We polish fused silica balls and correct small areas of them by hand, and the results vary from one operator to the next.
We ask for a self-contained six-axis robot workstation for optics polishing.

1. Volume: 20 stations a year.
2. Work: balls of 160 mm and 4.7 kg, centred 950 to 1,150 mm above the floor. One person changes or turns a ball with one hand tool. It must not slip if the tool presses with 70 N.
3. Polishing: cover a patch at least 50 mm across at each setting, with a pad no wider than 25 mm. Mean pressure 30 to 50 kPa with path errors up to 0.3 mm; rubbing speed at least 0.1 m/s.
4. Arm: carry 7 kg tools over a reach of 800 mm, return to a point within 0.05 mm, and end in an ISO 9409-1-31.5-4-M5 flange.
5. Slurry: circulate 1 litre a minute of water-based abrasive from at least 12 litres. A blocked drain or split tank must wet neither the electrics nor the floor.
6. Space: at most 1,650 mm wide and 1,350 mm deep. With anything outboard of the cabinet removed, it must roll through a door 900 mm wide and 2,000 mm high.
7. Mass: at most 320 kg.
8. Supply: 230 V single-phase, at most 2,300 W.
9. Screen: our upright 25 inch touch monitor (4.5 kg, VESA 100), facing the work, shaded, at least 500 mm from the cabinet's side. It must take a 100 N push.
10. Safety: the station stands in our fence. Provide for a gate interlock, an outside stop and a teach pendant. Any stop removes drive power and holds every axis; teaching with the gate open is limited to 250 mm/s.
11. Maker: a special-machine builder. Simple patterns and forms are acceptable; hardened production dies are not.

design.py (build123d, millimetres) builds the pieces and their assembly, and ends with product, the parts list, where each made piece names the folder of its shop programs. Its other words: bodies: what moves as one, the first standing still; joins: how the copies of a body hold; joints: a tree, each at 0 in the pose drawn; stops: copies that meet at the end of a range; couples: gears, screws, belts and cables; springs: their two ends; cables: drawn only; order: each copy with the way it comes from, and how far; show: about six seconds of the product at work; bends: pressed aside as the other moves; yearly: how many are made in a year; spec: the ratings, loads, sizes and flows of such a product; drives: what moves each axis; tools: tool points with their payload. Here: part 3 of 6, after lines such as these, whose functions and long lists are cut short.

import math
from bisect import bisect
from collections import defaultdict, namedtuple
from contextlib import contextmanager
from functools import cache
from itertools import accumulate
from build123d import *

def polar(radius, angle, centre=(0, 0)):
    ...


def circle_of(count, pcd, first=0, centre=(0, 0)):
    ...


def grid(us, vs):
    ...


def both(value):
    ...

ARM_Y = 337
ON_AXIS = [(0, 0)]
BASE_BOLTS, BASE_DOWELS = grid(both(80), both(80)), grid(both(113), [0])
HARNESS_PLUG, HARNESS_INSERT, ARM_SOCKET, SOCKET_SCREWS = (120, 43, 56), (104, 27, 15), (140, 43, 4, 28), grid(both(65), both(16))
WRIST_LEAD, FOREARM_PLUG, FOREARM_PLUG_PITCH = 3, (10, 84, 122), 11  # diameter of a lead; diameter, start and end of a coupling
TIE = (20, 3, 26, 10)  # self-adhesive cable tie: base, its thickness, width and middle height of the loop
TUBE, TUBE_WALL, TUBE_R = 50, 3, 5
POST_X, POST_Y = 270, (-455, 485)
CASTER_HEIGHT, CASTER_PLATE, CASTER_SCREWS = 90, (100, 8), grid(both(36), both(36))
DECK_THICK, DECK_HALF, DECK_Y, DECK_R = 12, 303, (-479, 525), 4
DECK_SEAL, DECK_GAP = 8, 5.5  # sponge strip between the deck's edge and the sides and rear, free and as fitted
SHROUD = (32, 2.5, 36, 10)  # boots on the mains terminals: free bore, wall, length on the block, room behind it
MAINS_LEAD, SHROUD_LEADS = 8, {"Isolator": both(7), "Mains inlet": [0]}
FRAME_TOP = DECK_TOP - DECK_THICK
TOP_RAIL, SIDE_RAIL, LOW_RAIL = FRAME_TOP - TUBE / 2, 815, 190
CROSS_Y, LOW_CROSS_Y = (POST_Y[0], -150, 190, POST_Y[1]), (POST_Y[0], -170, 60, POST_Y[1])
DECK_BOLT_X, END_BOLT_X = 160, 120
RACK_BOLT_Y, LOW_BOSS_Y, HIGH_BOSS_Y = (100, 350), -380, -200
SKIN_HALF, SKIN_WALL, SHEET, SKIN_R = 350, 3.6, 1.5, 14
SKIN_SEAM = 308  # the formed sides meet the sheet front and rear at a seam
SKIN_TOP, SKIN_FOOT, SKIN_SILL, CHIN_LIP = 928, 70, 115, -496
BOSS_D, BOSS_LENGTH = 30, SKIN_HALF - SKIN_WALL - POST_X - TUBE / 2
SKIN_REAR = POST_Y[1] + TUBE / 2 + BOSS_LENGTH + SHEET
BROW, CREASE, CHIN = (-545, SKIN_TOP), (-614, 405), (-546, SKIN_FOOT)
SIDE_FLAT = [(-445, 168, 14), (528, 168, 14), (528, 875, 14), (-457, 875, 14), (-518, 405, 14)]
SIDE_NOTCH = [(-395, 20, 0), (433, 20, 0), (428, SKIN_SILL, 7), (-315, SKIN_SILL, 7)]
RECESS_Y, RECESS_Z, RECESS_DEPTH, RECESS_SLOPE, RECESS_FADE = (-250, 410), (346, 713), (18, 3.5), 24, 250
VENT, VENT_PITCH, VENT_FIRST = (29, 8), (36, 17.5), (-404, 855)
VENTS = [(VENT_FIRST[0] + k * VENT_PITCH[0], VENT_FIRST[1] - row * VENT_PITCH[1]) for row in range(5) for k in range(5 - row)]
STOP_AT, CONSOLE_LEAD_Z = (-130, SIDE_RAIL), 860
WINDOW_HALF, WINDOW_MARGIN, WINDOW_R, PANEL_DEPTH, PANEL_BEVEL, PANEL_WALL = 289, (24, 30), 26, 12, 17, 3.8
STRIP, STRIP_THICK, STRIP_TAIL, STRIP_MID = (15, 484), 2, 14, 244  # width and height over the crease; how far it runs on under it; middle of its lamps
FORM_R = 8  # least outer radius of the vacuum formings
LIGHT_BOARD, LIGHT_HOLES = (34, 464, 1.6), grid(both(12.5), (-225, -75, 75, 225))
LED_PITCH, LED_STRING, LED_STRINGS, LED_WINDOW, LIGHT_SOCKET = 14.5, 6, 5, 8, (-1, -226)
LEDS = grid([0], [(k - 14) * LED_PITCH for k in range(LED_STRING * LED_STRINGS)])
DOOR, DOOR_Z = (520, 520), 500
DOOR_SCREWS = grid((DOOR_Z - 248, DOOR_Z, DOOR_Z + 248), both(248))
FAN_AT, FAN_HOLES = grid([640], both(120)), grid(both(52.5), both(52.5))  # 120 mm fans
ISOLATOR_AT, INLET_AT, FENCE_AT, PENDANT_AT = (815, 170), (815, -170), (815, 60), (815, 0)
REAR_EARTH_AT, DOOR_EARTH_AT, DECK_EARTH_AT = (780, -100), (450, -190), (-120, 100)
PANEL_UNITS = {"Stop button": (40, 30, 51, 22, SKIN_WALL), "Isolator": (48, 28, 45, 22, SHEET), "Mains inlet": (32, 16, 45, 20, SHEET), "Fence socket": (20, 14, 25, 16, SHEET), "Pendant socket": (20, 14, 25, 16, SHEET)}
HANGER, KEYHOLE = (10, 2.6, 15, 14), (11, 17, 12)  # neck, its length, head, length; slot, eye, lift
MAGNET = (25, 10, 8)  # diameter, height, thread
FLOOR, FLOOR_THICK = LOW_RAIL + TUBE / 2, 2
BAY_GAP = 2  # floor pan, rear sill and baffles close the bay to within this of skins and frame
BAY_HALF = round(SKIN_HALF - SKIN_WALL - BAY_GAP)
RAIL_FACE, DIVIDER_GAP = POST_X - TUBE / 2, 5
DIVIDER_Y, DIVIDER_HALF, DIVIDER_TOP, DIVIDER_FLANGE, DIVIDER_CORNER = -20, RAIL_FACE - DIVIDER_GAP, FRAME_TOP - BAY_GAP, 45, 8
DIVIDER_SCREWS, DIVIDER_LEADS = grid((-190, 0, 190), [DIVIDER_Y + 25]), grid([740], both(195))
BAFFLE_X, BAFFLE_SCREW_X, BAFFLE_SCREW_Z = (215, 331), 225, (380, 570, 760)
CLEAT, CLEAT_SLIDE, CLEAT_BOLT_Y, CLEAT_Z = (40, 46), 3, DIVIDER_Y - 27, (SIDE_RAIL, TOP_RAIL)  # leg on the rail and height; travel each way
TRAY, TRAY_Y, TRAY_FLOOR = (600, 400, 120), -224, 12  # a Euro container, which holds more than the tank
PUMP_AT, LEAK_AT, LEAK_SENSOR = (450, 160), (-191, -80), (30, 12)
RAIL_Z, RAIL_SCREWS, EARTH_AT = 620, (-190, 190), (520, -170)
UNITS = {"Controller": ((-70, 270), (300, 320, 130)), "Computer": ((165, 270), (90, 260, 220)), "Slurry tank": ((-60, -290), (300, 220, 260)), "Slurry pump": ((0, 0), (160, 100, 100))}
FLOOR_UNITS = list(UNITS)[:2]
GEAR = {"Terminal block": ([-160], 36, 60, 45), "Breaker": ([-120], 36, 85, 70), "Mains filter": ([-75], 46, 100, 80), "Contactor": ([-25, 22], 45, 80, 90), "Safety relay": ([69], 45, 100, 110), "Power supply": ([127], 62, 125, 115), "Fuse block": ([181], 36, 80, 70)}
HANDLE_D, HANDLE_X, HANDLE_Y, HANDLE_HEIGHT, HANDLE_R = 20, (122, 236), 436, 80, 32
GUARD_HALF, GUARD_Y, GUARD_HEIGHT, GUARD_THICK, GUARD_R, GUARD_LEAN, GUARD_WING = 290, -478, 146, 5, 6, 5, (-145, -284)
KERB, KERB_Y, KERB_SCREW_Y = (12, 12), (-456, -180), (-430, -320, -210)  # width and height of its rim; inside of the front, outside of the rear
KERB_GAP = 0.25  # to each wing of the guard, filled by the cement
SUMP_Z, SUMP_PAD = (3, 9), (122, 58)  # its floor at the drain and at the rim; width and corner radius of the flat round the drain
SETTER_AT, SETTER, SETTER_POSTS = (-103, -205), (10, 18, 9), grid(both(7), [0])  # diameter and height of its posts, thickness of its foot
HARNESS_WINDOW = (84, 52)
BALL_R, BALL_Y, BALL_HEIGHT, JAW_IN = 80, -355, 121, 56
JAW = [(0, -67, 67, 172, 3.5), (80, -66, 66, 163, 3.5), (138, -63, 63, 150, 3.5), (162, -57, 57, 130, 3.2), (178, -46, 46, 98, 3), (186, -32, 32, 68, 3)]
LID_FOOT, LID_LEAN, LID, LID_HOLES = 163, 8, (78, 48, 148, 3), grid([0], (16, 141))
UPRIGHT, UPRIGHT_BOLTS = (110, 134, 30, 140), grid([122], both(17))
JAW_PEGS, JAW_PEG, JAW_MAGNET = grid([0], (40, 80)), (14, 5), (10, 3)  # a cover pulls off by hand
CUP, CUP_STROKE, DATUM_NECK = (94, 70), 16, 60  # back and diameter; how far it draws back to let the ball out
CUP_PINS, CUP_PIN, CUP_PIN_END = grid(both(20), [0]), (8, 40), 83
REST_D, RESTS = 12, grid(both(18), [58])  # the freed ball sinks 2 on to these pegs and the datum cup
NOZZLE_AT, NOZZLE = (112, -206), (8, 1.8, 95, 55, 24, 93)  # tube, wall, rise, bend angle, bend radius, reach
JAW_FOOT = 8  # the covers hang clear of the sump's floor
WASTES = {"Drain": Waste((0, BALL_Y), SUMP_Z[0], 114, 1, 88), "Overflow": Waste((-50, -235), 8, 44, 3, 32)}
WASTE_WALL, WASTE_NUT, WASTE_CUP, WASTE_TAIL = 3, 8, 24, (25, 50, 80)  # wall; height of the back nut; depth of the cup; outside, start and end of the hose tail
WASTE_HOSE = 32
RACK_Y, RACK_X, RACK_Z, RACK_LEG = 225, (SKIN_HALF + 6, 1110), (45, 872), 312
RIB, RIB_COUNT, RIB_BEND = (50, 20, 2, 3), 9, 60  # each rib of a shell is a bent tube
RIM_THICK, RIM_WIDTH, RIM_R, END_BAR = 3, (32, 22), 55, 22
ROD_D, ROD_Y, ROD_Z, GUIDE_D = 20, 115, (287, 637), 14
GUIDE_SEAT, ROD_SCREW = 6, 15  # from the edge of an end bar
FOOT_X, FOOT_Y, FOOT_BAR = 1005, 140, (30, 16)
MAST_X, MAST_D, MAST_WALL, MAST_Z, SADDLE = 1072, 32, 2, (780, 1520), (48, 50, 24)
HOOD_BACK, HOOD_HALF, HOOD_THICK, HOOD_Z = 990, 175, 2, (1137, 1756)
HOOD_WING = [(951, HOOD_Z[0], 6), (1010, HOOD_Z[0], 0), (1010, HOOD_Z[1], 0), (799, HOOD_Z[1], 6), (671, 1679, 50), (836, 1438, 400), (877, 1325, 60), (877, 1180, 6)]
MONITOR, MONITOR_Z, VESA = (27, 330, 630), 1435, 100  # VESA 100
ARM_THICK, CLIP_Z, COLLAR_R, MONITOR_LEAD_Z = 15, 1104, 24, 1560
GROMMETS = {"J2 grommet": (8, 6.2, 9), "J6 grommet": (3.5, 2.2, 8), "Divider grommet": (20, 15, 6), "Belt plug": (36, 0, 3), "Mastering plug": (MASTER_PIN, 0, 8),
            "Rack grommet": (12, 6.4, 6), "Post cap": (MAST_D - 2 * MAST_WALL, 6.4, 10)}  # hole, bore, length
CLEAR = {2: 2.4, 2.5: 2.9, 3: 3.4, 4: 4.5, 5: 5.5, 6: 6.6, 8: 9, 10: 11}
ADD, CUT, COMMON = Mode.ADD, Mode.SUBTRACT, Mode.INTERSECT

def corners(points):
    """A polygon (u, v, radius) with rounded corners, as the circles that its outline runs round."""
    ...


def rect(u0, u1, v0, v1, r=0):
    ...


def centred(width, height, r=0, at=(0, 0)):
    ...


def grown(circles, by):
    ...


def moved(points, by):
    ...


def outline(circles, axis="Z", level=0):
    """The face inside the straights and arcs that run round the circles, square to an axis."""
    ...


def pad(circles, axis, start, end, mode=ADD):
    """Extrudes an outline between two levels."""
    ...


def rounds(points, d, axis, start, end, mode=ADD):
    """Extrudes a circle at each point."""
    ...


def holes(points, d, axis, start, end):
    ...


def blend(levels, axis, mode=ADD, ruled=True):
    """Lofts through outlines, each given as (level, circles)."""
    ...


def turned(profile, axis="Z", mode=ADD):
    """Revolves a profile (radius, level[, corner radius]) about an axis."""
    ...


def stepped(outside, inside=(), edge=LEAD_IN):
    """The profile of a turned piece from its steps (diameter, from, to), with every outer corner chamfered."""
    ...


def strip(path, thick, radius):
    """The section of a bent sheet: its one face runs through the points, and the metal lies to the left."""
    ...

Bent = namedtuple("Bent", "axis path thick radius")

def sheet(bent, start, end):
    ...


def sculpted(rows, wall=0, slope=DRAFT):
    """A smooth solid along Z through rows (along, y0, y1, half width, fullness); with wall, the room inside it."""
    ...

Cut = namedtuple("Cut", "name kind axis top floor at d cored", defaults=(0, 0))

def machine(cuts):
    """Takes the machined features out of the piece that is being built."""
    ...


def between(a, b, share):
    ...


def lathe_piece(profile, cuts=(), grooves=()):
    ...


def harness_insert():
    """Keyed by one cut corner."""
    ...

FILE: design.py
@cache
def make_forearm_plug():
    """An in-line coupling of a J5 or J6 lead, parted to pass the roll tube and the J4 belt."""
    d, start, end = FOREARM_PLUG
    return lathe_piece(stepped([(d, start, end)], [(WRIST_LEAD + 0.4, start, end)]))


def coupling_at(joint, kind):
    return FOREARM_PLUG_PITCH * (0.5 if joint == 5 else -0.5), FOREARM_PLUG_PITCH * (kind == "signal")


@cache
def make_cable_tie():
    base, thick, width, middle = TIE
    with BuildPart() as tie:
        pad(centred(base, base, 2), "Z", 0, thick)
        pad(rect(-width / 2 - 1, width / 2 + 1, thick - 0.5, middle + 4.5, 4), "X", -2, 2)
        pad(rect(-width / 2, width / 2, middle - 3.5, middle + 3.5, 3), "X", -3, 3, CUT)
    return tie.part


HEADS = {"Screw": {2: (3.8, 2), 2.5: (4.5, 2.5), 3: (5.5, 3), 4: (7, 4), 5: (8.5, 5), 6: (10, 6), 8: (13, 8), 10: (16, 10)}, "Button screw": {3: (5.7, 1.65), 4: (7.6, 2.2), 5: (9.5, 2.75), 6: (10.5, 3.3), 8: (14, 4.4)}, "Tapping screw": {2.9: (5.6, 2.4), 3: (5.7, 2.5)}}


def hexagon(across):
    return corners([(*p, 0) for p in circle_of(6, across / math.cos(math.radians(30)))])

@cache
def make_screw(kind, m, length):
    tip = min(0.12 * m, 0.6)
    with BuildPart() as screw:
        if kind == "Set screw":
            turned([(0, -length), (m / 2 - tip, -length), (m / 2, tip - length), (m / 2, 0), (0, 0)])
            pad(hexagon(m / 2), "Z", -min(m, length) / 2, 0, CUT)
        else:
            d, high = HEADS[kind][m]
            top = [(d / 2, high * 0.9), (d * 0.45, high)] if kind == "Screw" else [(d / 2, high * 0.15), (d * 0.45, high * 0.4), (d * 0.25, high)]
            turned([(0, -length), (m / 2 - tip, -length), (m / 2, tip - length), (m / 2, 0), (d / 2, 0), *top, (0, high)])
            pad(hexagon(m * (0.8 if kind == "Screw" else 0.6)), "Z", high * 0.45, high, CUT)
    return screw.part


@cache
def make_nut(m, across, high):
    with BuildPart() as nut:
        pad(hexagon(across), "Z", 0, high)
        holes(ON_AXIS, m, "Z", 0, high)
    return nut.part


CLINCH = {4: (7.9, 5.4, 2), 6: (11.1, 8.75, 4.1)}  # body, shank and height


@cache
def make_clinch_nut(m):
    body, shank, high = CLINCH[m]
    return lathe_piece([(m / 2, -0.9), (shank / 2, -0.9), (shank / 2, 0), (body / 2, 0), (body / 2, high), (m / 2, high)])


@cache
def make_dowel(d, length):
    return lathe_piece(stepped([(d, 0, length)], edge=0.4))


# ================================================================ frame, deck and electrical bay
def box_tube(length, cuts=()):
    with BuildPart() as tube:
        pad(centred(TUBE, TUBE, TUBE_R), "Z", -length / 2, length / 2)
        pad(centred(TUBE - 2 * TUBE_WALL, TUBE - 2 * TUBE_WALL, TUBE_R - TUBE_WALL), "Z", -length / 2, length / 2, CUT)
        machine(cuts)
    return tube.part


POST_FOOT, FRAME_MID = CASTER_HEIGHT + CASTER_PLATE[1], sum(POST_Y) / 2
POST_LENGTH, LONG_LENGTH, CROSS_LENGTH = FRAME_TOP - POST_FOOT, POST_Y[1] - POST_Y[0] - TUBE, 2 * POST_X - TUBE


def tube_holes(axis, side, points):
    """Screw holes in one wall of a tube, and holes that let the heads in through the other."""
    return [Cut("screw holes", "drill", axis, side * TUBE / 2, 0, points, CLEAR[6]), Cut("access holes", "drill", axis, -side * TUBE / 2, 0, points, 12)]


LONG_RAIL_CUTS = tube_holes("X", 1, [(0, FRAME_MID - y) for y in (LOW_BOSS_Y, HIGH_BOSS_Y, *RACK_BOLT_Y)]) + tube_holes("X", -1, [(0, FRAME_MID - CLEAT_BOLT_Y)])
CROSS_RAIL_CUTS = tube_holes("X", -1, grid([0], both(DECK_BOLT_X))) + tube_holes("Y", -1, grid(both(END_BOLT_X), [0]))


@cache
def make_post():
    return box_tube(POST_LENGTH)


@cache
def make_long_rail():
    return box_tube(LONG_LENGTH, LONG_RAIL_CUTS)


@cache
def make_cross_rail():
    return box_tube(CROSS_LENGTH, CROSS_RAIL_CUTS)


def flat_piece(circles, thick, cuts=(), windows=()):
    with BuildPart() as plate:
        pad(circles, "Z", 0, thick)
        if windows:
            extrude([outline(window) for window in windows], thick, mode=CUT)
        machine(cuts)
    return plate.part


def round_windows(points, d):
    return [[(*p, d / 2)] for p in points]


CASTER_PLATE_CUTS = [Cut("caster threads", "thru", "Z", CASTER_PLATE[1], 0, CASTER_SCREWS, 6)]


@cache
def make_caster_plate():
    return flat_piece(centred(CASTER_PLATE[0], CASTER_PLATE[0], 8), CASTER_PLATE[1], CASTER_PLATE_CUTS, round_windows(ON_AXIS, 12))


DECK_OUTLINE = rect(*both(DECK_HALF), *DECK_Y, DECK_R)
WASTE_HOLES = [[(*waste.at, waste.body / 2 + 1)] for waste in WASTES.values()]
DECK_BOLTS = grid(both(DECK_BOLT_X), CROSS_Y)
HANDLE_BOLTS = grid([s * x for s in both(1) for x in HANDLE_X], [HANDLE_Y])
UPRIGHT_PLACES = [(s * x, BALL_Y + y) for s in both(1) for x, y in UPRIGHT_BOLTS]
KERB_HALF = GUARD_HALF - GUARD_THICK
KERB_SCREWS = grid(both(KERB_HALF - KERB[0] / 2), KERB_SCREW_Y)
SETTER_SCREWS = moved(SETTER_POSTS, SETTER_AT)
DECK_CUTS = [
    Cut("frame and earth threads", "thru", "Z", DECK_THICK, 0, [*DECK_BOLTS, DECK_EARTH_AT], 6),
    Cut("arm bolt holes", "drill", "Z", DECK_THICK, 0, moved(BASE_BOLTS, (0, ARM_Y)), 11),
    Cut("arm dowel holes", "ream", "Z", DECK_THICK, 0, moved(BASE_DOWELS, (0, ARM_Y)), 7.98),
    Cut("handle and holder holes", "drill", "Z", DECK_THICK, 0, HANDLE_BOLTS + UPRIGHT_PLACES, 9),
    Cut("kerb threads", "thru", "Z", DECK_THICK, 0, KERB_SCREWS, 4),
    Cut("tool setter threads", "thru", "Z", DECK_THICK, 0, SETTER_SCREWS, 3),
    Cut("nozzle thread", "thru", "Z", DECK_THICK, 0, [NOZZLE_AT], 16),
    Cut("tool setter lead hole", "drill", "Z", DECK_THICK, 0, [SETTER_AT], 6),
]


@cache
def make_deck():
    return flat_piece(DECK_OUTLINE, DECK_THICK, DECK_CUTS, [centred(*HARNESS_WINDOW, 8, (0, ARM_Y)), *WASTE_HOLES])


@cache
def make_deck_seal():
    """Stuck on the deck's edge, and mitred at the rear corners; the skins squeeze it by a third."""
    with BuildPart() as seal:
        pad(rect(*both(DECK_HALF + DECK_SEAL), DECK_Y[0] + DECK_R, DECK_Y[1] + DECK_SEAL), "Z", 0, DECK_THICK)
        pad(DECK_OUTLINE, "Z", 0, DECK_THICK, CUT)
    return seal.part


def unit_feet(name):
    (x, y), (w, d, _) = UNITS[name]
    return grid((x - w / 2 + 20, x + w / 2 - 20), (y - d / 2 + 20, y + d / 2 - 20))


FLOOR_BOLTS, SILL_BOLTS = grid(both(DECK_BOLT_X), LOW_CROSS_Y[1:3]), grid(both(DECK_BOLT_X), LOW_CROSS_Y[3:])
FLOOR_Y = (POST_Y[0] + TUBE / 2 + 6, POST_Y[1] - TUBE / 2 - 6)


@cache
def make_floor_pan():
    windows = round_windows(FLOOR_BOLTS, CLINCH[6][1]) + round_windows(DIVIDER_SCREWS + [p for name in FLOOR_UNITS for p in unit_feet(name)], 6.6)
    return flat_piece(rect(*both(BAY_HALF), *FLOOR_Y, 3), FLOOR_THICK, windows=windows)


@cache
def make_rear_sill():
    """It carries the floor on round the rear posts to the rear panel."""
    front, rear, half = FLOOR_Y[1] + 1, SKIN_REAR - SHEET - BAY_GAP, TUBE / 2 + BAY_GAP
    right = [(POST_X - half, front, 2), (POST_X - half, POST_Y[1] + half, 3), (POST_X + half, POST_Y[1] + half, 3), (POST_X + half, front, 2),
             (BAY_HALF, front, 2), (BAY_HALF, rear - 34, 10), (BAY_HALF - 20, rear - 6, 10), (SKIN_SEAM - 10, rear, 10)]
    return flat_piece(corners([*right, *((-x, y, r) for x, y, r in right[::-1])]), FLOOR_THICK, windows=round_windows(SILL_BOLTS, CLINCH[6][1]))


BAY = FLOOR + FLOOR_THICK
DIVIDER_BACK, DIVIDER_EDGE = DIVIDER_Y + FLOOR_THICK, DIVIDER_Y + DIVIDER_FLANGE
DIVIDER_SIDES = Bent("Z", [(-DIVIDER_HALF, DIVIDER_EDGE), (-DIVIDER_HALF, DIVIDER_Y), (DIVIDER_HALF, DIVIDER_Y), (DIVIDER_HALF, DIVIDER_EDGE)], FLOOR_THICK, FLOOR_THICK)
DIVIDER_FOOT = Bent("X", [(DIVIDER_Y, BAY + 2 * DIVIDER_CORNER), (DIVIDER_Y, BAY), (DIVIDER_EDGE, BAY)], FLOOR_THICK, FLOOR_THICK)
BAFFLE_SCREWS, PUMP_SCREWS = grid(BAFFLE_SCREW_Z, both(BAFFLE_SCREW_X)), moved(unit_feet("Slurry pump"), PUMP_AT)
CLEAT_SCREWS = grid(CLEAT_Z, both(BAFFLE_SCREW_X))
DIVIDER_HOLES = [(grid([RAIL_Z], RAIL_SCREWS) + BAFFLE_SCREWS + CLEAT_SCREWS, CLINCH[4][1]), (PUMP_SCREWS, CLEAR[6]), ([EARTH_AT], 6), (DIVIDER_LEADS, GROMMETS["Divider grommet"][0])]


@cache
def make_divider():
    with BuildPart() as divider:
        sheet(DIVIDER_SIDES, BAY + DIVIDER_CORNER, DIVIDER_TOP)
        sheet(DIVIDER_FOOT, *both(DIVIDER_HALF - DIVIDER_CORNER))
        holes(DIVIDER_SCREWS, CLINCH[6][1], "Z", BAY, BAY + FLOOR_THICK)
        for points, d in DIVIDER_HOLES:
            holes(points, d, "Y", DIVIDER_Y, DIVIDER_BACK)
    return divider.part


@cache
def make_baffle():
    """It is notched for the rails, and follows the side's recess and chamfer."""
    (inner, waist), half, (low, high) = BAFFLE_X, TUBE / 2 + BAY_GAP, RECESS_Z
    notch = POST_X + half
    edge = [(BAY + 1, inner), (SIDE_RAIL - half, inner), (SIDE_RAIL - half, notch), (SIDE_RAIL + half, notch), (SIDE_RAIL + half, inner), (TOP_RAIL - half, inner), (TOP_RAIL - half, notch), (DIVIDER_TOP, notch),
            (DIVIDER_TOP, BAY_HALF - 18), (DIVIDER_TOP - 44, BAY_HALF), (high, BAY_HALF), (high - RECESS_SLOPE, waist), (low + RECESS_SLOPE, waist), (low, BAY_HALF), (BAY + 1, BAY_HALF)]
    return flat_piece(corners([(*p, 3) for p in edge]), FLOOR_THICK, windows=round_windows(grid(BAFFLE_SCREW_Z, [BAFFLE_SCREW_X]), CLEAR[4]))


CLEAT_BENT = Bent("Z", [(RAIL_FACE, DIVIDER_Y - CLEAT[0]), (RAIL_FACE, DIVIDER_Y), (BAFFLE_X[0], DIVIDER_Y)], FLOOR_THICK, FLOOR_THICK)


@cache
def make_cleat():
    with BuildPart() as cleat:
        sheet(CLEAT_BENT, *both(CLEAT[1] / 2))
        holes([(CLEAT_BOLT_Y, 0)], CLINCH[6][1], "X", RAIL_FACE - FLOOR_THICK, RAIL_FACE)
        pad([(0, BAFFLE_SCREW_X + way, CLEAR[4] / 2) for way in both(CLEAT_SLIDE)], "Y", DIVIDER_Y - FLOOR_THICK, DIVIDER_Y, CUT)
    return cleat.part


# Two like screens, one turned about, wrap the tank in its tray. On each side a leg of one laps outside a leg of the other; slurry runs out through a notch at the foot
SCREEN_THICK, SCREEN_ROOM, SCREEN_STEP, SCREEN_LAP, SCREEN_NOTCH = 1, 5, 3, 15, (200, 10)
SCREEN_X, SCREEN_Y = (size / 2 + SCREEN_ROOM + SCREEN_THICK for size in UNITS["Slurry tank"][1][:2])
SCREEN_BENT = Bent("Z", [(-SCREEN_X - SCREEN_STEP, SCREEN_LAP), (-SCREEN_X - SCREEN_STEP, -SCREEN_Y), (SCREEN_X, -SCREEN_Y), (SCREEN_X, SCREEN_LAP)], SCREEN_THICK, SCREEN_THICK)


@cache
def make_tank_screen():
    with BuildPart() as screen:
        sheet(SCREEN_BENT, 0, UNITS["Slurry tank"][1][2])
        pad(centred(2 * SCREEN_NOTCH[1], SCREEN_NOTCH[0], 3), "Y", -SCREEN_Y - 1, -SCREEN_Y + 2, CUT)
    return screen.part


# ================================================================ skins
def along(a, b, distance):
    return tuple(Vector(*a) + (Vector(*b) - Vector(*a)).normalized() * distance)[:2]


SKIN_SIDE = corners([(*CHIN, SKIN_R), (SKIN_REAR, SKIN_FOOT, SKIN_R), (SKIN_REAR, SKIN_TOP, SKIN_R), (*BROW, SKIN_R), (*CREASE, SKIN_R)])
SIDE_EDGE = [(SKIN_SEAM - 12, 0.7, 3), (SKIN_SEAM, 0, 4), (SKIN_SEAM + 10, -1.2, 12), (SKIN_SEAM + 19, -5, 38), (SKIN_SEAM + 25, -13, 62)]  # level, inset and lean of the rounded edge


@cache
def side_shape(wall=0):
    """The right side as a solid: a rounded edge, a broad chamfer, and a flat with a recess that fades toward the rear."""
    inset = lambda by: corners([(*p, SKIN_R) for p in (offset_polygon([c[:2] for c in SKIN_SIDE], SKIN_R + by))])
    edge = [(x - wall * math.sin(math.radians(lean)), grown(inset(by), -wall * math.cos(math.radians(lean)))) for x, by, lean in SIDE_EDGE]
    (y0, y1), (z0, z1), (deep, shallow) = RECESS_Y, RECESS_Z, RECESS_DEPTH
    floor, mouth = (rect(RECESS_SLOPE, y1 - y0 + fade, z0 + RECESS_SLOPE, z1 - RECESS_SLOPE, 10) for fade in (0, RECESS_FADE))
    tilt = math.degrees(math.atan2(deep - shallow, y1 - y0))
    with BuildPart() as recess:
        blend([(-deep - wall, grown(floor, wall / 3)), (deep / 3 - wall, grown(mouth, RECESS_SLOPE * 4 / 3 + wall / 3))], "X")
        fillet(recess.faces().sort_by(Axis.X)[0].edges(), FORM_R + wall - SKIN_WALL)
    flat, top = grown(corners(SIDE_FLAT), -wall * 0.3), SKIN_HALF - wall
    mix = lambda a, b, share: (a[0] + (b[0] - a[0]) * share, between(a[1], b[1], share))
    start, corner, end = mix(edge[-1], (top, flat), 0.8), (top, flat), (top, grown(flat, -5))
    with BuildPart() as shape:
        blend([mix(mix(start, corner, k / 3), mix(corner, end, k / 3), k / 3) for k in range(4)], "X", ruled=False)
        blend([edge[-1], start], "X")
        add(Pos(SKIN_HALF, y0, 0) * Rot(0, 0, -tilt) * recess.part, mode=CUT)
        fillet(max(shape.faces().filter_by(GeomType.PLANE), key=lambda face: face.center().X).inner_wires()[0].edges(), FORM_R - wall)
        blend(edge, "X", ruled=False)
    return shape.part


def offset_polygon(points, by):
    """The corners of an anticlockwise polygon whose sides have moved outward."""
    ways = [(Vector(*b) - Vector(*a)).normalized() for a, b in zip(points, [*points[1:], points[0]])]
    return [tuple(Vector(*p) + Vector(a.Y + b.Y, -a.X - b.X) * (by / (1 + a.dot(b))))[:2] for p, a, b in zip(points, [ways[-1], *ways], ways)]


VENT_SLOTS = [[(y + s * (VENT[0] - VENT[1]) / 2, z, VENT[1] / 2) for s in both(1)] for y, z in VENTS]
RACK_BOLTS = grid(RACK_BOLT_Y, (LOW_RAIL, SIDE_RAIL))
RACK_SPIGOT = 16
RIGHT_SIDE_HOLES = round_windows(RACK_BOLTS, RACK_SPIGOT + 2) + round_windows([(RACK_Y, CONSOLE_LEAD_Z)], 18) + round_windows([STOP_AT], 22.5)


def side_panel(windows):
    with BuildPart() as panel:
        add(side_shape())
        add(side_shape(SKIN_WALL), mode=CUT)
        pad(rect(-700, 700, 0, 1000), "X", SKIN_SEAM - 30, SKIN_SEAM + 0.5, CUT)
        extrude([outline(window, "X", SKIN_SEAM) for window in [corners(SIDE_NOTCH), *windows]], 50, mode=CUT)
    return panel.part


@cache
def make_right_side():
    return side_panel(VENT_SLOTS + RIGHT_SIDE_HOLES)


@cache
def make_left_side():
    with BuildPart() as panel:
        add(side_panel(VENT_SLOTS))
        mirror(about=Plane.YZ, mode=Mode.REPLACE)
    return panel.part


@cache
def make_vent_filter():
    (y, z), (dy, dz) = VENT_FIRST, VENT_PITCH
    return flat_piece(corners([(y - 24, z + 14, 4), (y + 4 * dy + 24, z + 14, 4), (y + 4 * dy + 24, z - 12, 4), (y + 24, z - 4 * dz - 14, 4), (y - 24, z - 4 * dz - 14, 4)]), 5)


BOSS = stepped([(BOSS_D, 0, BOSS_LENGTH)])
RACK_BOSS = stepped([(BOSS_D, 0, BOSS_LENGTH), (RACK_SPIGOT, BOSS_LENGTH, BOSS_LENGTH + SKIN_WALL)])  # through the skin, so that the rack is bolted to metal
BOSS_CUTS, RACK_BOSS_CUTS = ([Cut("inner thread", "tap", "Z", 0, 15, ON_AXIS, 6), Cut("outer thread", "tap", "Z", end, end - 18, ON_AXIS, 8)] for end in (BOSS_LENGTH, BOSS_LENGTH + SKIN_WALL))


@cache
def make_skin_boss():
    return lathe_piece(BOSS, BOSS_CUTS)


@cache
def make_rack_boss():
    return lathe_piece(RACK_BOSS, RACK_BOSS_CUTS)


HANGER_PROFILE = stepped([(HANGER[0], 0, HANGER[1]), (HANGER[2], HANGER[1], HANGER[3])])
HANGER_CUTS = [Cut("thread", "tap", "Z", 0, 9, ON_AXIS, 6)]


@cache
def make_hanger():
    return lathe_piece(HANGER_PROFILE, HANGER_CUTS)


def facet(end):
    """A plane on the outside of the front, from the crease toward the brow or the chin: x across, y along, z outward."""
    way = Vector(0, end[0] - CREASE[0], end[1] - CREASE[1]).normalized()
    across = Vector(math.copysign(1, way.Z), 0, 0)
    return Plane((0, *CREASE), across, across.cross(way))


FACETS = [(facet(end), math.dist(end, CREASE) - margin) for end, margin in zip((BROW, CHIN), WINDOW_MARGIN)]


def front_block(layers, fillets=()):
    """A block that follows both facets of the front; each layer is two levels (height over the skin, growth of the window's outline)."""
    (upper, _), (lower, _) = FACETS
    mitre = Plane((0, *CREASE), (1, 0, 0), upper.y_dir - lower.y_dir)
    halves = []
    for (plane, length), keep in zip(FACETS, (Keep.TOP, Keep.BOTTOM)):
        with BuildPart() as half:
            for levels in layers:
                blend([(z, grown(rect(-WINDOW_HALF, WINDOW_HALF, -80, length, WINDOW_R), by)) for z, by in levels], "Z")
            for z, radius in fillets:
                face = next(f for f in half.faces() if abs(f.center().Z - z) < 1e-3)
                fillet((face.inner_wires() or [face.outer_wire()])[0].edges(), radius)
        halves.append((plane * half.part).solid().split(mitre, keep))
    with BuildPart() as block:
        add(halves)
    return block.part


BEZEL = Bent("X", [(DECK_Y[0] - 1, SKIN_TOP), BROW, CREASE, CHIN, (CHIN_LIP, SKIN_FOOT)], SHEET, SKIN_R - SHEET)


@cache
def make_bezel():
    with BuildPart() as bezel:
        sheet(BEZEL, -SKIN_SEAM, SKIN_SEAM)
        add(front_block([[(-5, 0), (5, 0)]]), mode=CUT)
    return bezel.part


PANEL_FLANGE = 10


def panel_room(wall):
    """What lies before the front panel: its sunken middle, and a margin over its flange."""
    lap = wall * math.tan(math.atan2(PANEL_DEPTH, PANEL_BEVEL) / 2)
    flange, floor = -SHEET - wall, -SHEET - PANEL_DEPTH - wall
    return front_block([[(flange, lap), (floor, lap - PANEL_BEVEL)], [(flange, 45), (20 - wall, 45)]], [(floor, FORM_R - PANEL_WALL + wall), (flange, FORM_R - wall)])


PANEL_EDGES = [plane.from_local_coords((0, length + PANEL_FLANGE, -SHEET)).Z for plane, length in FACETS]
PANEL_FACE = FACETS[0][0].location * Pos(0, STRIP_MID, -SHEET - PANEL_DEPTH)
LED_CUT = Cut("windows for the light", "drill", "Z", 0, -PANEL_WALL - 1, LEDS, LED_WINDOW)


@cache
def make_front_panel():
    with BuildPart() as panel:
        add(panel_room(PANEL_WALL))
        add(panel_room(0), mode=CUT)
        pad(rect(*PANEL_EDGES[::-1], *both(WINDOW_HALF + PANEL_FLANGE)), "Y", -700, 0, COMMON)
        add(PANEL_FACE * rounds(LEDS, LED_WINDOW, "Z", LED_CUT.floor, 1, Mode.PRIVATE), mode=CUT)
    return panel.part


def on_panel(k, length):
    """The y and z of a point of the front panel's sunken middle, so far along a facet."""
    return tuple(FACETS[k][0].from_local_coords((0, length, -SHEET - PANEL_DEPTH)))[1:]


PANEL_CREASE = (SHEET + PANEL_DEPTH) / math.tan(math.radians(FACETS[0][0].y_dir.get_angle(FACETS[1][0].y_dir)) / 2)
STRIP_BENT = Bent("X", [on_panel(1, STRIP_TAIL), on_panel(0, PANEL_CREASE), on_panel(0, STRIP[1])], STRIP_THICK, STRIP_THICK)


@cache
def make_light_strip():
    with BuildPart() as light:
        sheet(STRIP_BENT, *both(STRIP[0] / 2))
    return light.part


LIGHT_SPACER = 8
LIGHT_SPACER_CUTS = [Cut("screw pilots", "drill", "Z", LIGHT_SPACER, 0, LIGHT_HOLES, 2.3)]


@cache
def make_light_spacer():
    return flat_piece(centred(LIGHT_BOARD[0] + 4, LIGHT_BOARD[1] + 4, 3), LIGHT_SPACER, LIGHT_SPACER_CUTS, [centred(STRIP[0] + 1, LIGHT_BOARD[1] - 6, 2)])


FRAME_FRONT, BRACKET_HALF = POST_Y[0] - TUBE / 2, 180
BRACKETS = {
    TOP_RAIL: Bent("X", [(FRAME_FRONT, TOP_RAIL - 28), (FRAME_FRONT, SKIN_TOP - SHEET), (FRAME_FRONT - 44, SKIN_TOP - SHEET)], FLOOR_THICK, FLOOR_THICK),
    LOW_RAIL: Bent("X", [(FRAME_FRONT - 44, SKIN_FOOT + SHEET), (FRAME_FRONT - MAGNET[1], SKIN_FOOT + SHEET), (FRAME_FRONT - MAGNET[1], LOW_RAIL + 16)], FLOOR_THICK, FLOOR_THICK),
}


@cache
def make_brow_bracket():
    """The front hangs by its two keyholes."""
    (slot, eye, lift), through = KEYHOLE, ("Y", FRAME_FRONT - FLOOR_THICK, FRAME_FRONT)
    with BuildPart() as bracket:
        sheet(BRACKETS[TOP_RAIL], -BRACKET_HALF, BRACKET_HALF)
        holes(grid([TOP_RAIL - lift], both(END_BOLT_X)), eye, *through)
        for x in both(END_BOLT_X):
            pad([(z, x, slot / 2) for z in (TOP_RAIL - lift, TOP_RAIL - (slot - HANGER[0]) / 2)], *through, CUT)
    return bracket.part


@cache
def make_chin_bracket():
    with BuildPart() as bracket:
        sheet(BRACKETS[LOW_RAIL], -BRACKET_HALF, BRACKET_HALF)
    return bracket.part


REAR = Bent("X", [(DECK_Y[1] + DECK_GAP, SKIN_FOOT), (SKIN_REAR, SKIN_FOOT), (SKIN_REAR, SKIN_TOP), (DECK_Y[1] + DECK_GAP, SKIN_TOP)], SHEET, SKIN_R - SHEET)
REAR_BOLTS = grid((LOW_RAIL, TOP_RAIL), both(END_BOLT_X))


@cache
def make_rear_panel():
    through = ("Y", SKIN_REAR - SHEET, SKIN_REAR)
    with BuildPart() as panel:
        sheet(REAR, -SKIN_SEAM, SKIN_SEAM)
        pad(centred(DOOR[0] - 50, DOOR[1] - 50, 15, (DOOR_Z, 0)), *through, CUT)
        holes(DOOR_SCREWS, CLINCH[4][1], *through)
        holes(REAR_BOLTS, CLEAR[8], *through)
        holes([ISOLATOR_AT], 22.5, *through)
        holes([INLET_AT], 20.5, *through)
        holes([FENCE_AT, PENDANT_AT], 16.5, *through)
        holes([REAR_EARTH_AT], 6, *through)
    return panel.part


@cache
def make_rear_door():
    bars = [(z + k * 12, x, math.sqrt(55**2 - (k * 12) ** 2) - 4) for z, x in FAN_AT for k in range(-4, 5)]
    bars += [(z, x, 60) for z, x in grid([300 + k * 12 for k in range(6)], both(120))]  # air outlet
    windows = [[(z, x + s * reach, 3.5) for s in both(1)] for z, x, reach in bars]
    return flat_piece(centred(*DOOR, 10, (DOOR_Z, 0)), SHEET, windows=windows + round_windows([DOOR_EARTH_AT], 6) + round_windows(DOOR_SCREWS + [p for at in FAN_AT for p in moved(FAN_HOLES, at)], 4.5))


HANDLE_SPAN, HANDLE_THREAD = HANDLE_X[1] - HANDLE_X[0], 20
HANDLE_CUTS = [Cut("threads", "tap", "Z", 0, HANDLE_THREAD, grid((0, HANDLE_SPAN), [0]), 8)]


@cache
def make_handle():
    with BuildPart() as handle:
        with BuildLine(Plane.XZ):
            FilletPolyline((0, 0), (0, HANDLE_HEIGHT), (HANDLE_SPAN, HANDLE_HEIGHT), (HANDLE_SPAN, 0), radius=HANDLE_R)
        with BuildSketch():
            Circle(HANDLE_D / 2)
        sweep()
        machine(HANDLE_CUTS)
    return handle.part


# ================================================================ guard and ball holder
GUARD = Bent("Z", [(-GUARD_HALF, 400), (-GUARD_HALF, 0), (GUARD_HALF, 0), (GUARD_HALF, 400)], GUARD_THICK, GUARD_R)


@cache
def make_guard():
    """Built with its front upright; it stands leaning back by GUARD_LEAN."""
    side = [(-0.5, 0), (GUARD_WING[0] - GUARD_Y, 0), (GUARD_WING[1] - GUARD_Y, GUARD_HEIGHT), (-0.5, GUARD_HEIGHT)]
    upright = [polar(math.hypot(y, z), math.degrees(math.atan2(z, y)) + GUARD_LEAN) for y, z in side[1:3]]
    bend = GUARD_R + GUARD_THICK
    foot, top = bend * math.tan(math.radians(GUARD_LEAN)), GUARD_HEIGHT / math.cos(math.radians(GUARD_LEAN)) + bend * math.tan(math.radians(GUARD_LEAN))
    with BuildPart() as guard:
        sheet(GUARD, -10, GUARD_HEIGHT + 50)
        pad(corners([(-1, foot, 0), (bend, foot, 0), (*upright[0], 2), (*upright[1], 6), (bend, top, 0), (-1, top, 0)]), "X", -GUARD_HALF - 1, GUARD_HALF + 1, COMMON)
    return guard.part


SUMP = [centred(SUMP_PAD[0], SUMP_PAD[0], SUMP_PAD[1], WASTES["Drain"].at), rect(*both(KERB_HALF - KERB[0]), KERB_Y[0], KERB_Y[1] - KERB[0], 12)]
KERB_CUTS = [
    *(Cut(f"{name.lower()} seat", "seat", "Z", waste.top + 1, waste.top - waste.thick, [waste.at], waste.flange + 1, waste.body + 2) for name, waste in WASTES.items()),
    Cut("screw holes", "drill", "Z", KERB[1], 0, KERB_SCREWS, 5),
    Cut("nozzle hole", "drill", "Z", KERB[1], 0, [NOZZLE_AT], NOZZLE[0] + 2),
]


@cache
def kerb_blank():
    height, lean = KERB[1], math.radians(GUARD_LEAN)
    front = GUARD_Y + GUARD_THICK / math.cos(lean) + height * math.tan(lean)
    uprights = [grown(centred(UPRIGHT[1] - UPRIGHT[0], 2 * UPRIGHT[2], 0, (x, BALL_Y)), 2) for x in both(sum(UPRIGHT[:2]) / 2)]
    setter = [(*p, SETTER[0] / 2 + 2) for p in SETTER_SCREWS]
    return flat_piece(rect(*both(KERB_HALF - KERB_GAP), front, KERB_Y[1], 8), height, windows=[*uprights, setter, *WASTE_HOLES])


@cache
def make_kerb():
    """A dished sump that keeps the slurry off the steel deck, falls 1 in 42 or more to the drain, and carries the guard."""
    with BuildPart() as kerb:
        add(kerb_blank())
        pad(SUMP[1], "Z", SUMP_Z[1], KERB[1], CUT)
        blend(list(zip(SUMP_Z, SUMP)), "Z", CUT)
        machine(KERB_CUTS)
    return kerb.part


UPRIGHT_SIDE = corners([(-UPRIGHT[2], 0, 0), (UPRIGHT[2], 0, 0), (UPRIGHT[2], UPRIGHT[3], 12), (-UPRIGHT[2], UPRIGHT[3], 12)])
BALL_AXIS, PEG_END = (0, BALL_HEIGHT), UPRIGHT[1] - JAW_PEG[1]
UPRIGHT_CUTS = [
    Cut("pressure screw thread", "thru", "X", UPRIGHT[1], UPRIGHT[0], [BALL_AXIS], 12),
    Cut("guide pin holes", "ream", "X", UPRIGHT[1], UPRIGHT[0] - 0.5, moved(CUP_PINS, BALL_AXIS), CUP_PIN[0] + 0.05),
    Cut("rest screw holes", "drill", "X", UPRIGHT[1], UPRIGHT[0] - 0.5, RESTS, CLEAR[5]),
    Cut("cover sockets", "flat", "X", UPRIGHT[1], PEG_END, JAW_PEGS, JAW_PEG[0] + 0.5),
    Cut("magnet seats", "flat", "X", PEG_END, PEG_END - JAW_MAGNET[1], JAW_PEGS, JAW_MAGNET[0] + 0.1),
    Cut("foot threads", "tap", "Z", 0, 20, UPRIGHT_BOLTS, 8),
]


@cache
def make_upright():
    with BuildPart() as upright:
        pad(UPRIGHT_SIDE, "X", *UPRIGHT[:2])
        machine(UPRIGHT_CUTS)
    return upright.part


CUP_LIP, CUP_ANGLE = CUP[1] / 2 - 2, 22  # where its cone touches the ball, from the axis
CUP_CONE = lambda r: (BALL_R - r * math.sin(math.radians(CUP_ANGLE))) / math.cos(math.radians(CUP_ANGLE))
CUP_FLOOR = BALL_R + 5
CUP_FRONT = [(0, CUP_FLOOR), (7, CUP_FLOOR), (7, CUP_CONE(7)), (CUP_LIP, CUP_CONE(CUP_LIP)), (CUP[1] / 2 - 0.5, CUP_CONE(CUP_LIP)), (CUP[1] / 2, CUP_CONE(CUP_LIP) + 0.5), (CUP[1] / 2, CUP[0] - 4), (CUP[1] / 2 - 4, CUP[0])]
CUP_PROFILE = [*CUP_FRONT, (0, CUP[0])]
DATUM_PROFILE = [*CUP_FRONT, (DATUM_NECK / 2, CUP[0]), (DATUM_NECK / 2, UPRIGHT[0] - 0.5), (DATUM_NECK / 2 - 0.5, UPRIGHT[0]), (0, UPRIGHT[0])]
CUP_CUTS, DATUM_CUTS = ([Cut("pin holes", "ream", "Z", back, CUP_PIN_END, CUP_PINS, CUP_PIN[0] - 0.05)] for back in (CUP[0], UPRIGHT[0]))
REST_PROFILE = stepped([(REST_D, JAW_IN, UPRIGHT[0])])
REST_CUTS = [Cut("thread", "tap", "Z", UPRIGHT[0], UPRIGHT[0] - 14, ON_AXIS, 5)]


@cache
def make_cup():
    return lathe_piece(CUP_PROFILE, CUP_CUTS)


@cache
def make_datum_cup():
    return lathe_piece(DATUM_PROFILE, DATUM_CUTS)


@cache
def make_ball_rest():
    return lathe_piece(REST_PROFILE, REST_CUTS)


LID_PLANE = Plane((LID_FOOT, 0, 0), (0, 1, 0), (math.cos(math.radians(LID_LEAN)), 0, math.sin(math.radians(LID_LEAN))))


@cache
def make_jaw_cover():
    beyond = lambda depth: extrude(LID_PLANE.offset(-depth) * outline(rect(-90, 90, -20, 220)), 60, mode=CUT)
    with BuildPart() as room:
        add(sculpted([(-2, *JAW[0][1:]), *JAW[1:]], 3, 0))
        pad(rect(-200, JAW_IN + 3, -90, 90), "Z", -5, 200, CUT)
        pad(centred(400, 200), "Z", JAW[-1][0] - 3, 200, CUT)
        beyond(5)
        rounds(JAW_PEGS, JAW_PEG[0], "X", PEG_END, 200, CUT)
        pad(rect(-4, 4, 4, 104), "X", UPRIGHT[1] + 0.5, 200, CUT)  # rib under the pegs
        extrude([LID_PLANE * outline([(*p, 4)]) for p in LID_HOLES], -7, mode=CUT)
    with BuildPart() as cover:
        add(sculpted(JAW, 0, 0))
        pad(rect(-200, JAW_IN, -90, 90), "Z", -5, 200, CUT)
        pad(centred(400, 200), "Z", -5, JAW_FOOT, CUT)
        beyond(0)
        add(room.part, mode=CUT)
        holes([BALL_AXIS], 2 * math.sqrt(BALL_R**2 - JAW_IN**2) + 3, "X", JAW_IN - 1, JAW_IN + 3.5)
        pad(rect(-UPRIGHT[2] - 2, UPRIGHT[2] + 2, -5, BALL_HEIGHT), "X", JAW_IN - 1, JAW_IN + 3.5, CUT)
        holes([BALL_AXIS], 16, "X", UPRIGHT[1], 200)
        holes(JAW_PEGS, JAW_MAGNET[0] + 0.2, "X", PEG_END, PEG_END + JAW_MAGNET[1])
        extrude([LID_PLANE * outline([(*p, 2)]) for p in LID_HOLES], -5.5, mode=CUT)
    return cover.part


@cache
def make_jaw_lid():
    foot, top, height, thick = LID
    return flat_piece(corners([(-foot / 2, JAW_FOOT + 1, 2), (foot / 2, JAW_FOOT + 1, 2), (top / 2, height, 4), (-top / 2, height, 4)]), thick, windows=round_windows(LID_HOLES, 3.8))


NOZZLE_STEM = 55  # 25 of it stand out under the fitting; the hose is pushed over them and clipped
NOZZLE_KNEE = polar(NOZZLE[4], 180 - NOZZLE[3], (NOZZLE[4], NOZZLE[2]))
NOZZLE_TIP = polar(NOZZLE[5], 90 - NOZZLE[3], NOZZLE_KNEE)


@cache
def make_nozzle():
    d, wall, rise, angle, radius, _ = NOZZLE
    with BuildPart() as nozzle:
        with BuildLine(Plane.XZ):
            Line((0, -NOZZLE_STEM), (0, rise))
            JernArc((0, rise), (0, 1), radius, -angle)
            Line(NOZZLE_KNEE, NOZZLE_TIP)
        with BuildSketch(Plane.XY.offset(-NOZZLE_STEM)):
            Circle(d / 2)
            Circle(d / 2 - wall, mode=CUT)
        sweep()
    return nozzle.part

# ================================================================ rack and console
# A shell is built as the upper one, with its outer corner at the origin; the lower one is the same turned over.
RACK_SPAN, RACK_HALF = RACK_X[1] - RACK_X[0], RIB[0] * RIB_COUNT / 2
RIB_PATH = [(-RIB[1] / 2, -RACK_LEG), (-RIB[1] / 2, -RIB[1] / 2), (-RACK_SPAN, -RIB[1] / 2)]


@cache
def make_rib():
    with BuildPart() as rib:
        with BuildLine(Plane.XZ):
            FilletPolyline(*RIB_PATH, radius=RIB_BEND)
        with BuildSketch(Plane((RIB_PATH[0][0], 0, RIB_PATH[0][1]))):
            RectangleRounded(RIB[1], RIB[0], RIB[3])
            RectangleRounded(RIB[1] - 2 * RIB[2], RIB[0] - 2 * RIB[2], RIB[3] - RIB[2], mode=CUT)
        sweep()
    return rib.part


MAST_AT = [(MAST_X - RACK_X[1], 0)]
MAST_RIB_CUTS = [Cut("post hole", "seat", "Z", 0, -70, MAST_AT, MAST_D + 0.4)]


@cache
def make_mast_rib():
    with BuildPart() as rib:
        add(make_rib())
        machine(MAST_RIB_CUTS)
    return rib.part


@cache
def make_rack_rim():
    top, side = RIM_WIDTH
    return flat_piece(corners([(-RACK_SPAN, 0, 0), (0, 0, RIM_R), (0, -RACK_LEG, 0), (-side, -RACK_LEG, 0), (-side, -top, RIM_R - side), (-RACK_SPAN, -top, 0)]), RIM_THICK)


END_BAR_CUTS = [
    Cut("guide rod seats", "drill", "Y", -END_BAR, GUIDE_SEAT - END_BAR, grid([RIB[1] / 2], both(ROD_Y)), GUIDE_D + 0.1),
    Cut("rod threads", "thru", "Z", RIB[1], 0, grid(both(ROD_Y), [ROD_SCREW - END_BAR]), 6),
]


@cache
def make_end_bar():
    half = RACK_HALF + RIM_THICK
    return flat_piece(corners([(-half, 0, 0), (-half, -END_BAR, 20), (half, -END_BAR, 20), (half, 0, 0)]), RIB[1], END_BAR_CUTS)


END_PLATES = {"upper": (SIDE_RAIL - 20, RACK_Z[1], SIDE_RAIL), "lower": (RACK_Z[0], LOW_RAIL + 20, LOW_RAIL)}


def end_plate(which, windows=()):
    low, high, rail = END_PLATES[which]
    half = RACK_HALF + RIM_THICK
    return flat_piece(rect(RACK_Y - half, RACK_Y + half, low, high, 2), RACK_X[0] - SKIN_HALF, windows=[*round_windows(grid(RACK_BOLT_Y, [rail]), 9), *windows])


@cache
def make_upper_end_plate():
    return end_plate("upper", round_windows([(RACK_Y, CONSOLE_LEAD_Z)], GROMMETS["Rack grommet"][0]))


@cache
def make_lower_end_plate():
    return end_plate("lower")


FOOT_BAR_CUTS = [Cut("foot threads", "thru", "Y", FOOT_BAR[1] / 2, -FOOT_BAR[1] / 2, grid(both(FOOT_Y), [0]), 10)]
FOOT_BAR_LENGTH = 2 * FOOT_Y + 50


@cache
def make_foot_bar():
    with BuildPart() as bar:
        pad(centred(*FOOT_BAR), "Z", -FOOT_BAR_LENGTH / 2, FOOT_BAR_LENGTH / 2)
        machine(FOOT_BAR_CUTS)
    return bar.part


def round_bar(d, wall, start, end, cuts=()):
    with BuildPart() as bar:
        rounds(ON_AXIS, d, "Z", start, end)
        if wall:
            holes(ON_AXIS, d - 2 * wall, "Z", start, end)
        machine(cuts)
    return bar.part


GAP_Z = (RACK_Z[0] + RACK_LEG + END_BAR, RACK_Z[1] - RACK_LEG - END_BAR)
ROD_SCREW_Z = (GAP_Z[0] - ROD_SCREW, GAP_Z[1] + ROD_SCREW)
ROD_CUTS = [Cut("screw seats", "flat", "X", -ROD_D / 2, -ROD_D / 2 + 6, grid([0], ROD_SCREW_Z), 11), Cut("screw holes", "drill", "X", -ROD_D / 2 + 6, ROD_D / 2, grid([0], ROD_SCREW_Z), 6.6)]
GUIDE_Z = (GAP_Z[0] - GUIDE_SEAT + 0.5, GAP_Z[1] + GUIDE_SEAT - 0.5)
MAST_CUTS = [Cut("cable hole", "drill", "X", -MAST_D / 2, 0, [(0, CONSOLE_LEAD_Z - 6)], 14)]


@cache
def make_rack_rod():
    return round_bar(ROD_D, 0, *ROD_Z, ROD_CUTS)


@cache
def make_guide_rod():
    return round_bar(GUIDE_D, 0, *GUIDE_Z)


@cache
def make_mast():
    return round_bar(MAST_D, MAST_WALL, *MAST_Z, MAST_CUTS)


SADDLE_CUTS = [Cut("post bore", "seat", "Z", SADDLE[2], -25, MAST_AT, MAST_D + 0.2), Cut("set screw threads", "thru", "Y", SADDLE[1] / 2, MAST_D / 2 - 1, [(z, MAST_AT[0][0]) for z in (6, 17)], 6)]
SADDLE_X = (MAST_AT[0][0] - SADDLE[0] / 2, MAST_AT[0][0] + SADDLE[0] / 2)


def saddle_blank():
    outer = RIB_BEND + RIB[1] / 2
    with BuildPart() as saddle:
        pad(rect(-25, SADDLE[2], *SADDLE_X), "Y", -SADDLE[1] / 2, SADDLE[1] / 2)
        holes([(-outer, -outer)], 2 * outer, "Y", -SADDLE[1], SADDLE[1])
    return saddle.part


@cache
def make_saddle():
    with BuildPart() as saddle:
        add(saddle_blank())
        machine(SADDLE_CUTS)
    return saddle.part


ARM_REACH = HOOD_BACK - MAST_X
MONITOR_ARM = corners([(ARM_REACH, -60, 2), (ARM_REACH + 10, -60, 2), (ARM_REACH + 10, -26, 10), (26, -26, 25), (26, 26, 25), (ARM_REACH + 10, 26, 10), (ARM_REACH + 10, 60, 2), (ARM_REACH, 60, 2)])
POST_BORE = round_windows(ON_AXIS, MAST_D + 0.4)
MONITOR_ARM_CUTS = [
    Cut("monitor screw holes", "drill", "X", ARM_REACH, ARM_REACH + 10, grid(both(VESA / 2), [ARM_THICK / 2]), 4.5),
    Cut("set screw thread", "thru", "X", 26, MAST_D / 2 - 1, [(0, ARM_THICK / 2)], 6),
]
CLIP = [(0, 0, COLLAR_R), (-26, 0, 12)]
CLIP_CUTS = [Cut("set screw thread", "thru", "X", COLLAR_R, MAST_D / 2 - 1, [(0, ARM_THICK / 2)], 6)]


@cache
def make_monitor_arm():
    return flat_piece(MONITOR_ARM, ARM_THICK, MONITOR_ARM_CUTS, POST_BORE)


@cache
def make_stop_collar():
    return flat_piece(CLIP, ARM_THICK, CLIP_CUTS, POST_BORE)


HOOD = Bent("Z", [(650, -HOOD_HALF), (HOOD_BACK, -HOOD_HALF), (HOOD_BACK, HOOD_HALF), (650, HOOD_HALF)], HOOD_THICK, 3)
VESA_HOLES = grid(both(VESA / 2), [MONITOR_Z + s * VESA / 2 for s in both(1)])


@cache
def make_hood():
    with BuildPart() as hood:
        sheet(HOOD, *HOOD_Z)
        pad(corners([(z, x, r) for x, z, r in HOOD_WING]), "Y", -HOOD_HALF - 1, HOOD_HALF + 1, COMMON)
        holes(VESA_HOLES, CLEAR[4], "X", HOOD_BACK - HOOD_THICK, HOOD_BACK)
        holes([(0, MONITOR_LEAD_Z)], 28, "X", HOOD_BACK - HOOD_THICK, HOOD_BACK)
    return hood.part


@cache
def make_hood_roof():
    half = HOOD_HALF - HOOD_THICK
    return flat_piece(rect(HOOD_WING[3][0] + 3, HOOD_BACK - HOOD_THICK, -half, half, 3), HOOD_THICK)


# ================================================================ bought parts of the station
CASTER_WHEEL = (46, 28)
FOOT_STUD = (17, RACK_Z[0] - 5)  # it screws in 5 further when the station is let down on its wheels


@cache
def make_caster():
    """A levelling caster, let down on its pad: swivel plate and body, with slots for adjusting ring and wheel."""
    with BuildPart() as caster:
        pad(centred(90, 90, 8), "Z", CASTER_HEIGHT - 5, CASTER_HEIGHT)
        holes(CASTER_SCREWS, CLEAR[6], "Z", CASTER_HEIGHT - 5, CASTER_HEIGHT)
        turned([(0, 15), (40, 15), (46, 24, 6), (46, 44, 3), (39, 50), (36, CASTER_HEIGHT - 14), (30, CASTER_HEIGHT - 5), (0, CASTER_HEIGHT - 5)])
        pad(corners([(0, 18, 0), (56, 18, 8), (56, 46, 8), (20, 74, 0), (0, 74, 0)]), "X", -21, 21)
        pad(rect(20, 80, 0, 60), "X", -14, 14, CUT)
        pad(rect(-60, 16, 46.5, 57.5), "X", -60, 60, CUT)
        pad(rect(16, 60, 46.5, 57.5), "X", 21.5, 60, CUT)
        pad(rect(16, 60, 46.5, 57.5), "X", -21.5, -60, CUT)
        holes(ON_AXIS, 16, "Z", 15, 60)
        holes([CASTER_WHEEL], 8, "X", -21, 21)
    return caster.part


@cache
def make_caster_pad():
    with BuildPart() as foot:
        turned([(0, 0), (34, 0, 3), (34, 12, 2), (8, 15), (8, 46), (0, 46)])
        rounds(ON_AXIS, 70, "Z", 47, 57)  # thumb wheel
        rounds(ON_AXIS, 16, "Z", 46, 47)
        pad(rect(16, 60, -1, 60), "X", -22, 22, CUT)
    return foot.part


@cache
def make_caster_wheel():
    with BuildPart() as wheel:
        turned([(0, -21), (4, -21), (4, -13), (25, -13, 4), (25, 13, 4), (4, 13), (4, 21), (0, 21)], "X")
    return wheel.part


@cache
def make_rack_foot():
    return lathe_piece([(0, 0), (25, 0, 2), (25, 7, 2), (9, 13), (9, FOOT_STUD[0]), (5, FOOT_STUD[0]), (5, FOOT_STUD[1]), (0, FOOT_STUD[1])])


@cache
def make_ball():
    with BuildPart() as ball:
        Sphere(BALL_R)
    return ball.part


UNIT_THREAD = 12


@cache
def make_unit(name):
    at, (w, d, h) = UNITS[name]
    with BuildPart() as unit:
        pad(centred(w, d, 25 if name == "Slurry tank" else 4, at), "Z", 0, h)
        if name == "Slurry tank":
            pad(centred(w - 8, d - 8, 21, at), "Z", UNIT_THREAD + 3, h - 4, CUT)
            holes([WASTES["Drain"].at], WASTE_HOSE + 8, "Z", h - 4, h)
            rounds([(at[0] - 70, at[1] - 40)], 100, "Z", h, h + 18)  # filler cap
        else:
            holes(unit_feet(name), 6, "Z", 0, UNIT_THREAD)
        if name == "Controller":
            holes(moved(SOCKET_SCREWS, (0, ARM_Y)), 4, "Z", h - UNIT_THREAD, h)
    return unit.part


@cache
def make_tray():
    width, depth, height = TRAY
    with BuildPart() as tray:
        pad(centred(width, depth, 15), "Z", 0, height)
        pad(centred(width - 6, depth - 6, 12), "Z", TRAY_FLOOR, height, CUT)
        pad(centred(width - 30, depth - 30, 8), "Z", 0, TRAY_FLOOR - 3, CUT)
    return tray.part


@cache
def make_leak_sensor():
    d, height = LEAK_SENSOR
    return lathe_piece(stepped([(d, 0, height)], edge=1))


@cache
def make_din_rail():
    """EN 60715 top-hat rail, 35 x 7.5."""
    with BuildPart() as rail:
        pad(strip([(6.5, -17.5), (6.5, -13.5), (0, -13.5), (0, 13.5), (6.5, 13.5), (6.5, 17.5)][::-1], 1, 0.01), "X", -205, 205)
        holes(grid([0], RAIL_SCREWS), 4.5, "Y", -2, 2)
    return rail.part


@cache
def make_gear(name):
    _, width, height, depth = GEAR[name]
    with BuildPart() as gear:
        pad(corners([(4, -height / 2, 0), (depth * 0.65, -height / 2, 0), (depth * 0.65, -22, 0), (depth, -22, 2), (depth, 22, 2), (depth * 0.65, 22, 0), (depth * 0.65, height / 2, 0), (4, height / 2, 0)]), "X", -width / 2, width / 2)
        pad(rect(6.5, 7.5, -17.5, 17.5), "X", -width, width, CUT)
        pad(rect(0, 7.5, -16.8, 16.8), "X", -width, width, CUT)  # catches behind the rail's lips
    return gear.part


@cache
def make_fan():
    with BuildPart() as fan:
        pad(centred(120, 120, 6), "Z", 0, 25)
        holes(ON_AXIS, 115, "Z", 0, 25)
        rounds(ON_AXIS, 44, "Z", 0, 23)
        for turn in (0, 90):
            pad([(*polar(s * 56, turn), 3) for s in both(1)], "Z", 0, 3)
        holes(FAN_HOLES, 4, "Z", 0, 12)
    return fan.part


@cache
def make_panel_unit(name):
    """What is seen of a stop button, isolator or inlet; its threaded neck goes through the panel."""
    knob, height, _, neck, panel = PANEL_UNITS[name]
    return lathe_piece([(0, -panel - 12), (neck / 2, -panel - 12), (neck / 2, 0), (neck / 2 + 4, 0), (neck / 2 + 4, height * 0.6), (knob / 2, height * 0.6), (knob / 2, height, 3), (0, height)])


@cache
def make_panel_nut(name):
    """Its contact block, which screws on behind the panel."""
    *_, depth, neck, panel = PANEL_UNITS[name]
    return lathe_piece([(0, -panel - depth), (17, -panel - depth, 2), (17, -panel), (neck / 2, -panel), (neck / 2, -panel - 15), (0, -panel - 15)])


@cache
def make_shroud(name):
    """It is stretched by 6 % over the contact block, and grips the leads that pass its end."""
    (bore, wall, length, room), (*_, depth, _, panel) = SHROUD, PANEL_UNITS[name]
    mouth, end, inner, outer = length - panel - depth, -panel - depth - room, bore / 2, bore / 2 + wall
    with BuildPart() as shroud:
        turned([(0, end - wall), (outer, end - wall, 4), (outer, mouth), (inner, mouth), (inner, end, 2), (0, end)])
        holes(grid([0], SHROUD_LEADS[name]), MAINS_LEAD, "Z", end - wall, end)
    return shroud.part


@cache
def make_tool_setter():
    """The arm touches the lap on its posts to measure its wear; they switch at less than the plunger's preload."""
    d, height, foot = SETTER
    with BuildPart() as setter:
        pad([(*p, d / 2 + 1) for p in SETTER_POSTS], "Z", 0, foot)
        rounds(SETTER_POSTS, d, "Z", foot, height)
        holes(SETTER_POSTS, CLEAR[3], "Z", 0, height)
        holes(SETTER_POSTS, 6, "Z", 10, height)
    return setter.part


@cache
def make_arm_socket():
    length, width, flange, height = ARM_SOCKET
    with BuildPart() as socket:
        pad(centred(length, width, 4), "Z", 0, flange)
        pad(centred(*HARNESS_PLUG[:2], 6), "Z", flange, height)
        pad(harness_insert(), "Z", height - HARNESS_INSERT[2], height, CUT)
        holes(SOCKET_SCREWS, CLEAR[4], "Z", 0, flange)
    return socket.part


@cache
def make_nozzle_fitting():
    """An M16 fitting that screws into the deck from below."""
    bore = NOZZLE[0]
    with BuildPart() as fitting:
        turned([(bore / 2, -18), (7, -18), (7, -7), (8, -7), (8, DECK_THICK), (bore / 2, DECK_THICK)])
        pad(hexagon(22), "Z", -7, 0)
        holes(ON_AXIS, bore, "Z", -7, 0)
    return fitting.part


@cache
def make_waste(name):
    """It lines its hole through sump and deck."""
    (_, top, flange, thick, body), (tail, start, end) = WASTES[name], WASTE_TAIL
    side = [(body / 2, -WASTE_CUP), (tail / 2, -start), (tail / 2, -end)]
    bore = [(r - WASTE_WALL, z + WASTE_WALL * (z > -end)) for r, z in side[::-1]]
    return lathe_piece([(flange / 2, top), (flange / 2, top - thick), (body / 2, top - thick), *side, *bore, (body / 2 - WASTE_WALL, top)])


@cache
def make_waste_nut(name):
    body = WASTES[name].body
    return make_nut(body, body + 10, WASTE_NUT)


@cache
def make_drain_basket():
    """It catches lumps and a shed lap, and lifts out by its knob."""
    r, floor = WASTES["Drain"].body / 2 - WASTE_WALL - 0.1, WASTE_WALL - WASTE_CUP
    with BuildPart() as basket:
        turned([(0, floor), (r, floor), (r, 0), (r - 1, 0), (r - 1, floor + 1), (3, floor + 1), (3, 0), (7, 0, 1), (7, 5, 2), (0, 5)])
        holes([p for count, pcd in ((8, 24), (16, 46), (24, 68)) for p in circle_of(count, pcd)], 5, "Z", floor, floor + 1)
    return basket.part
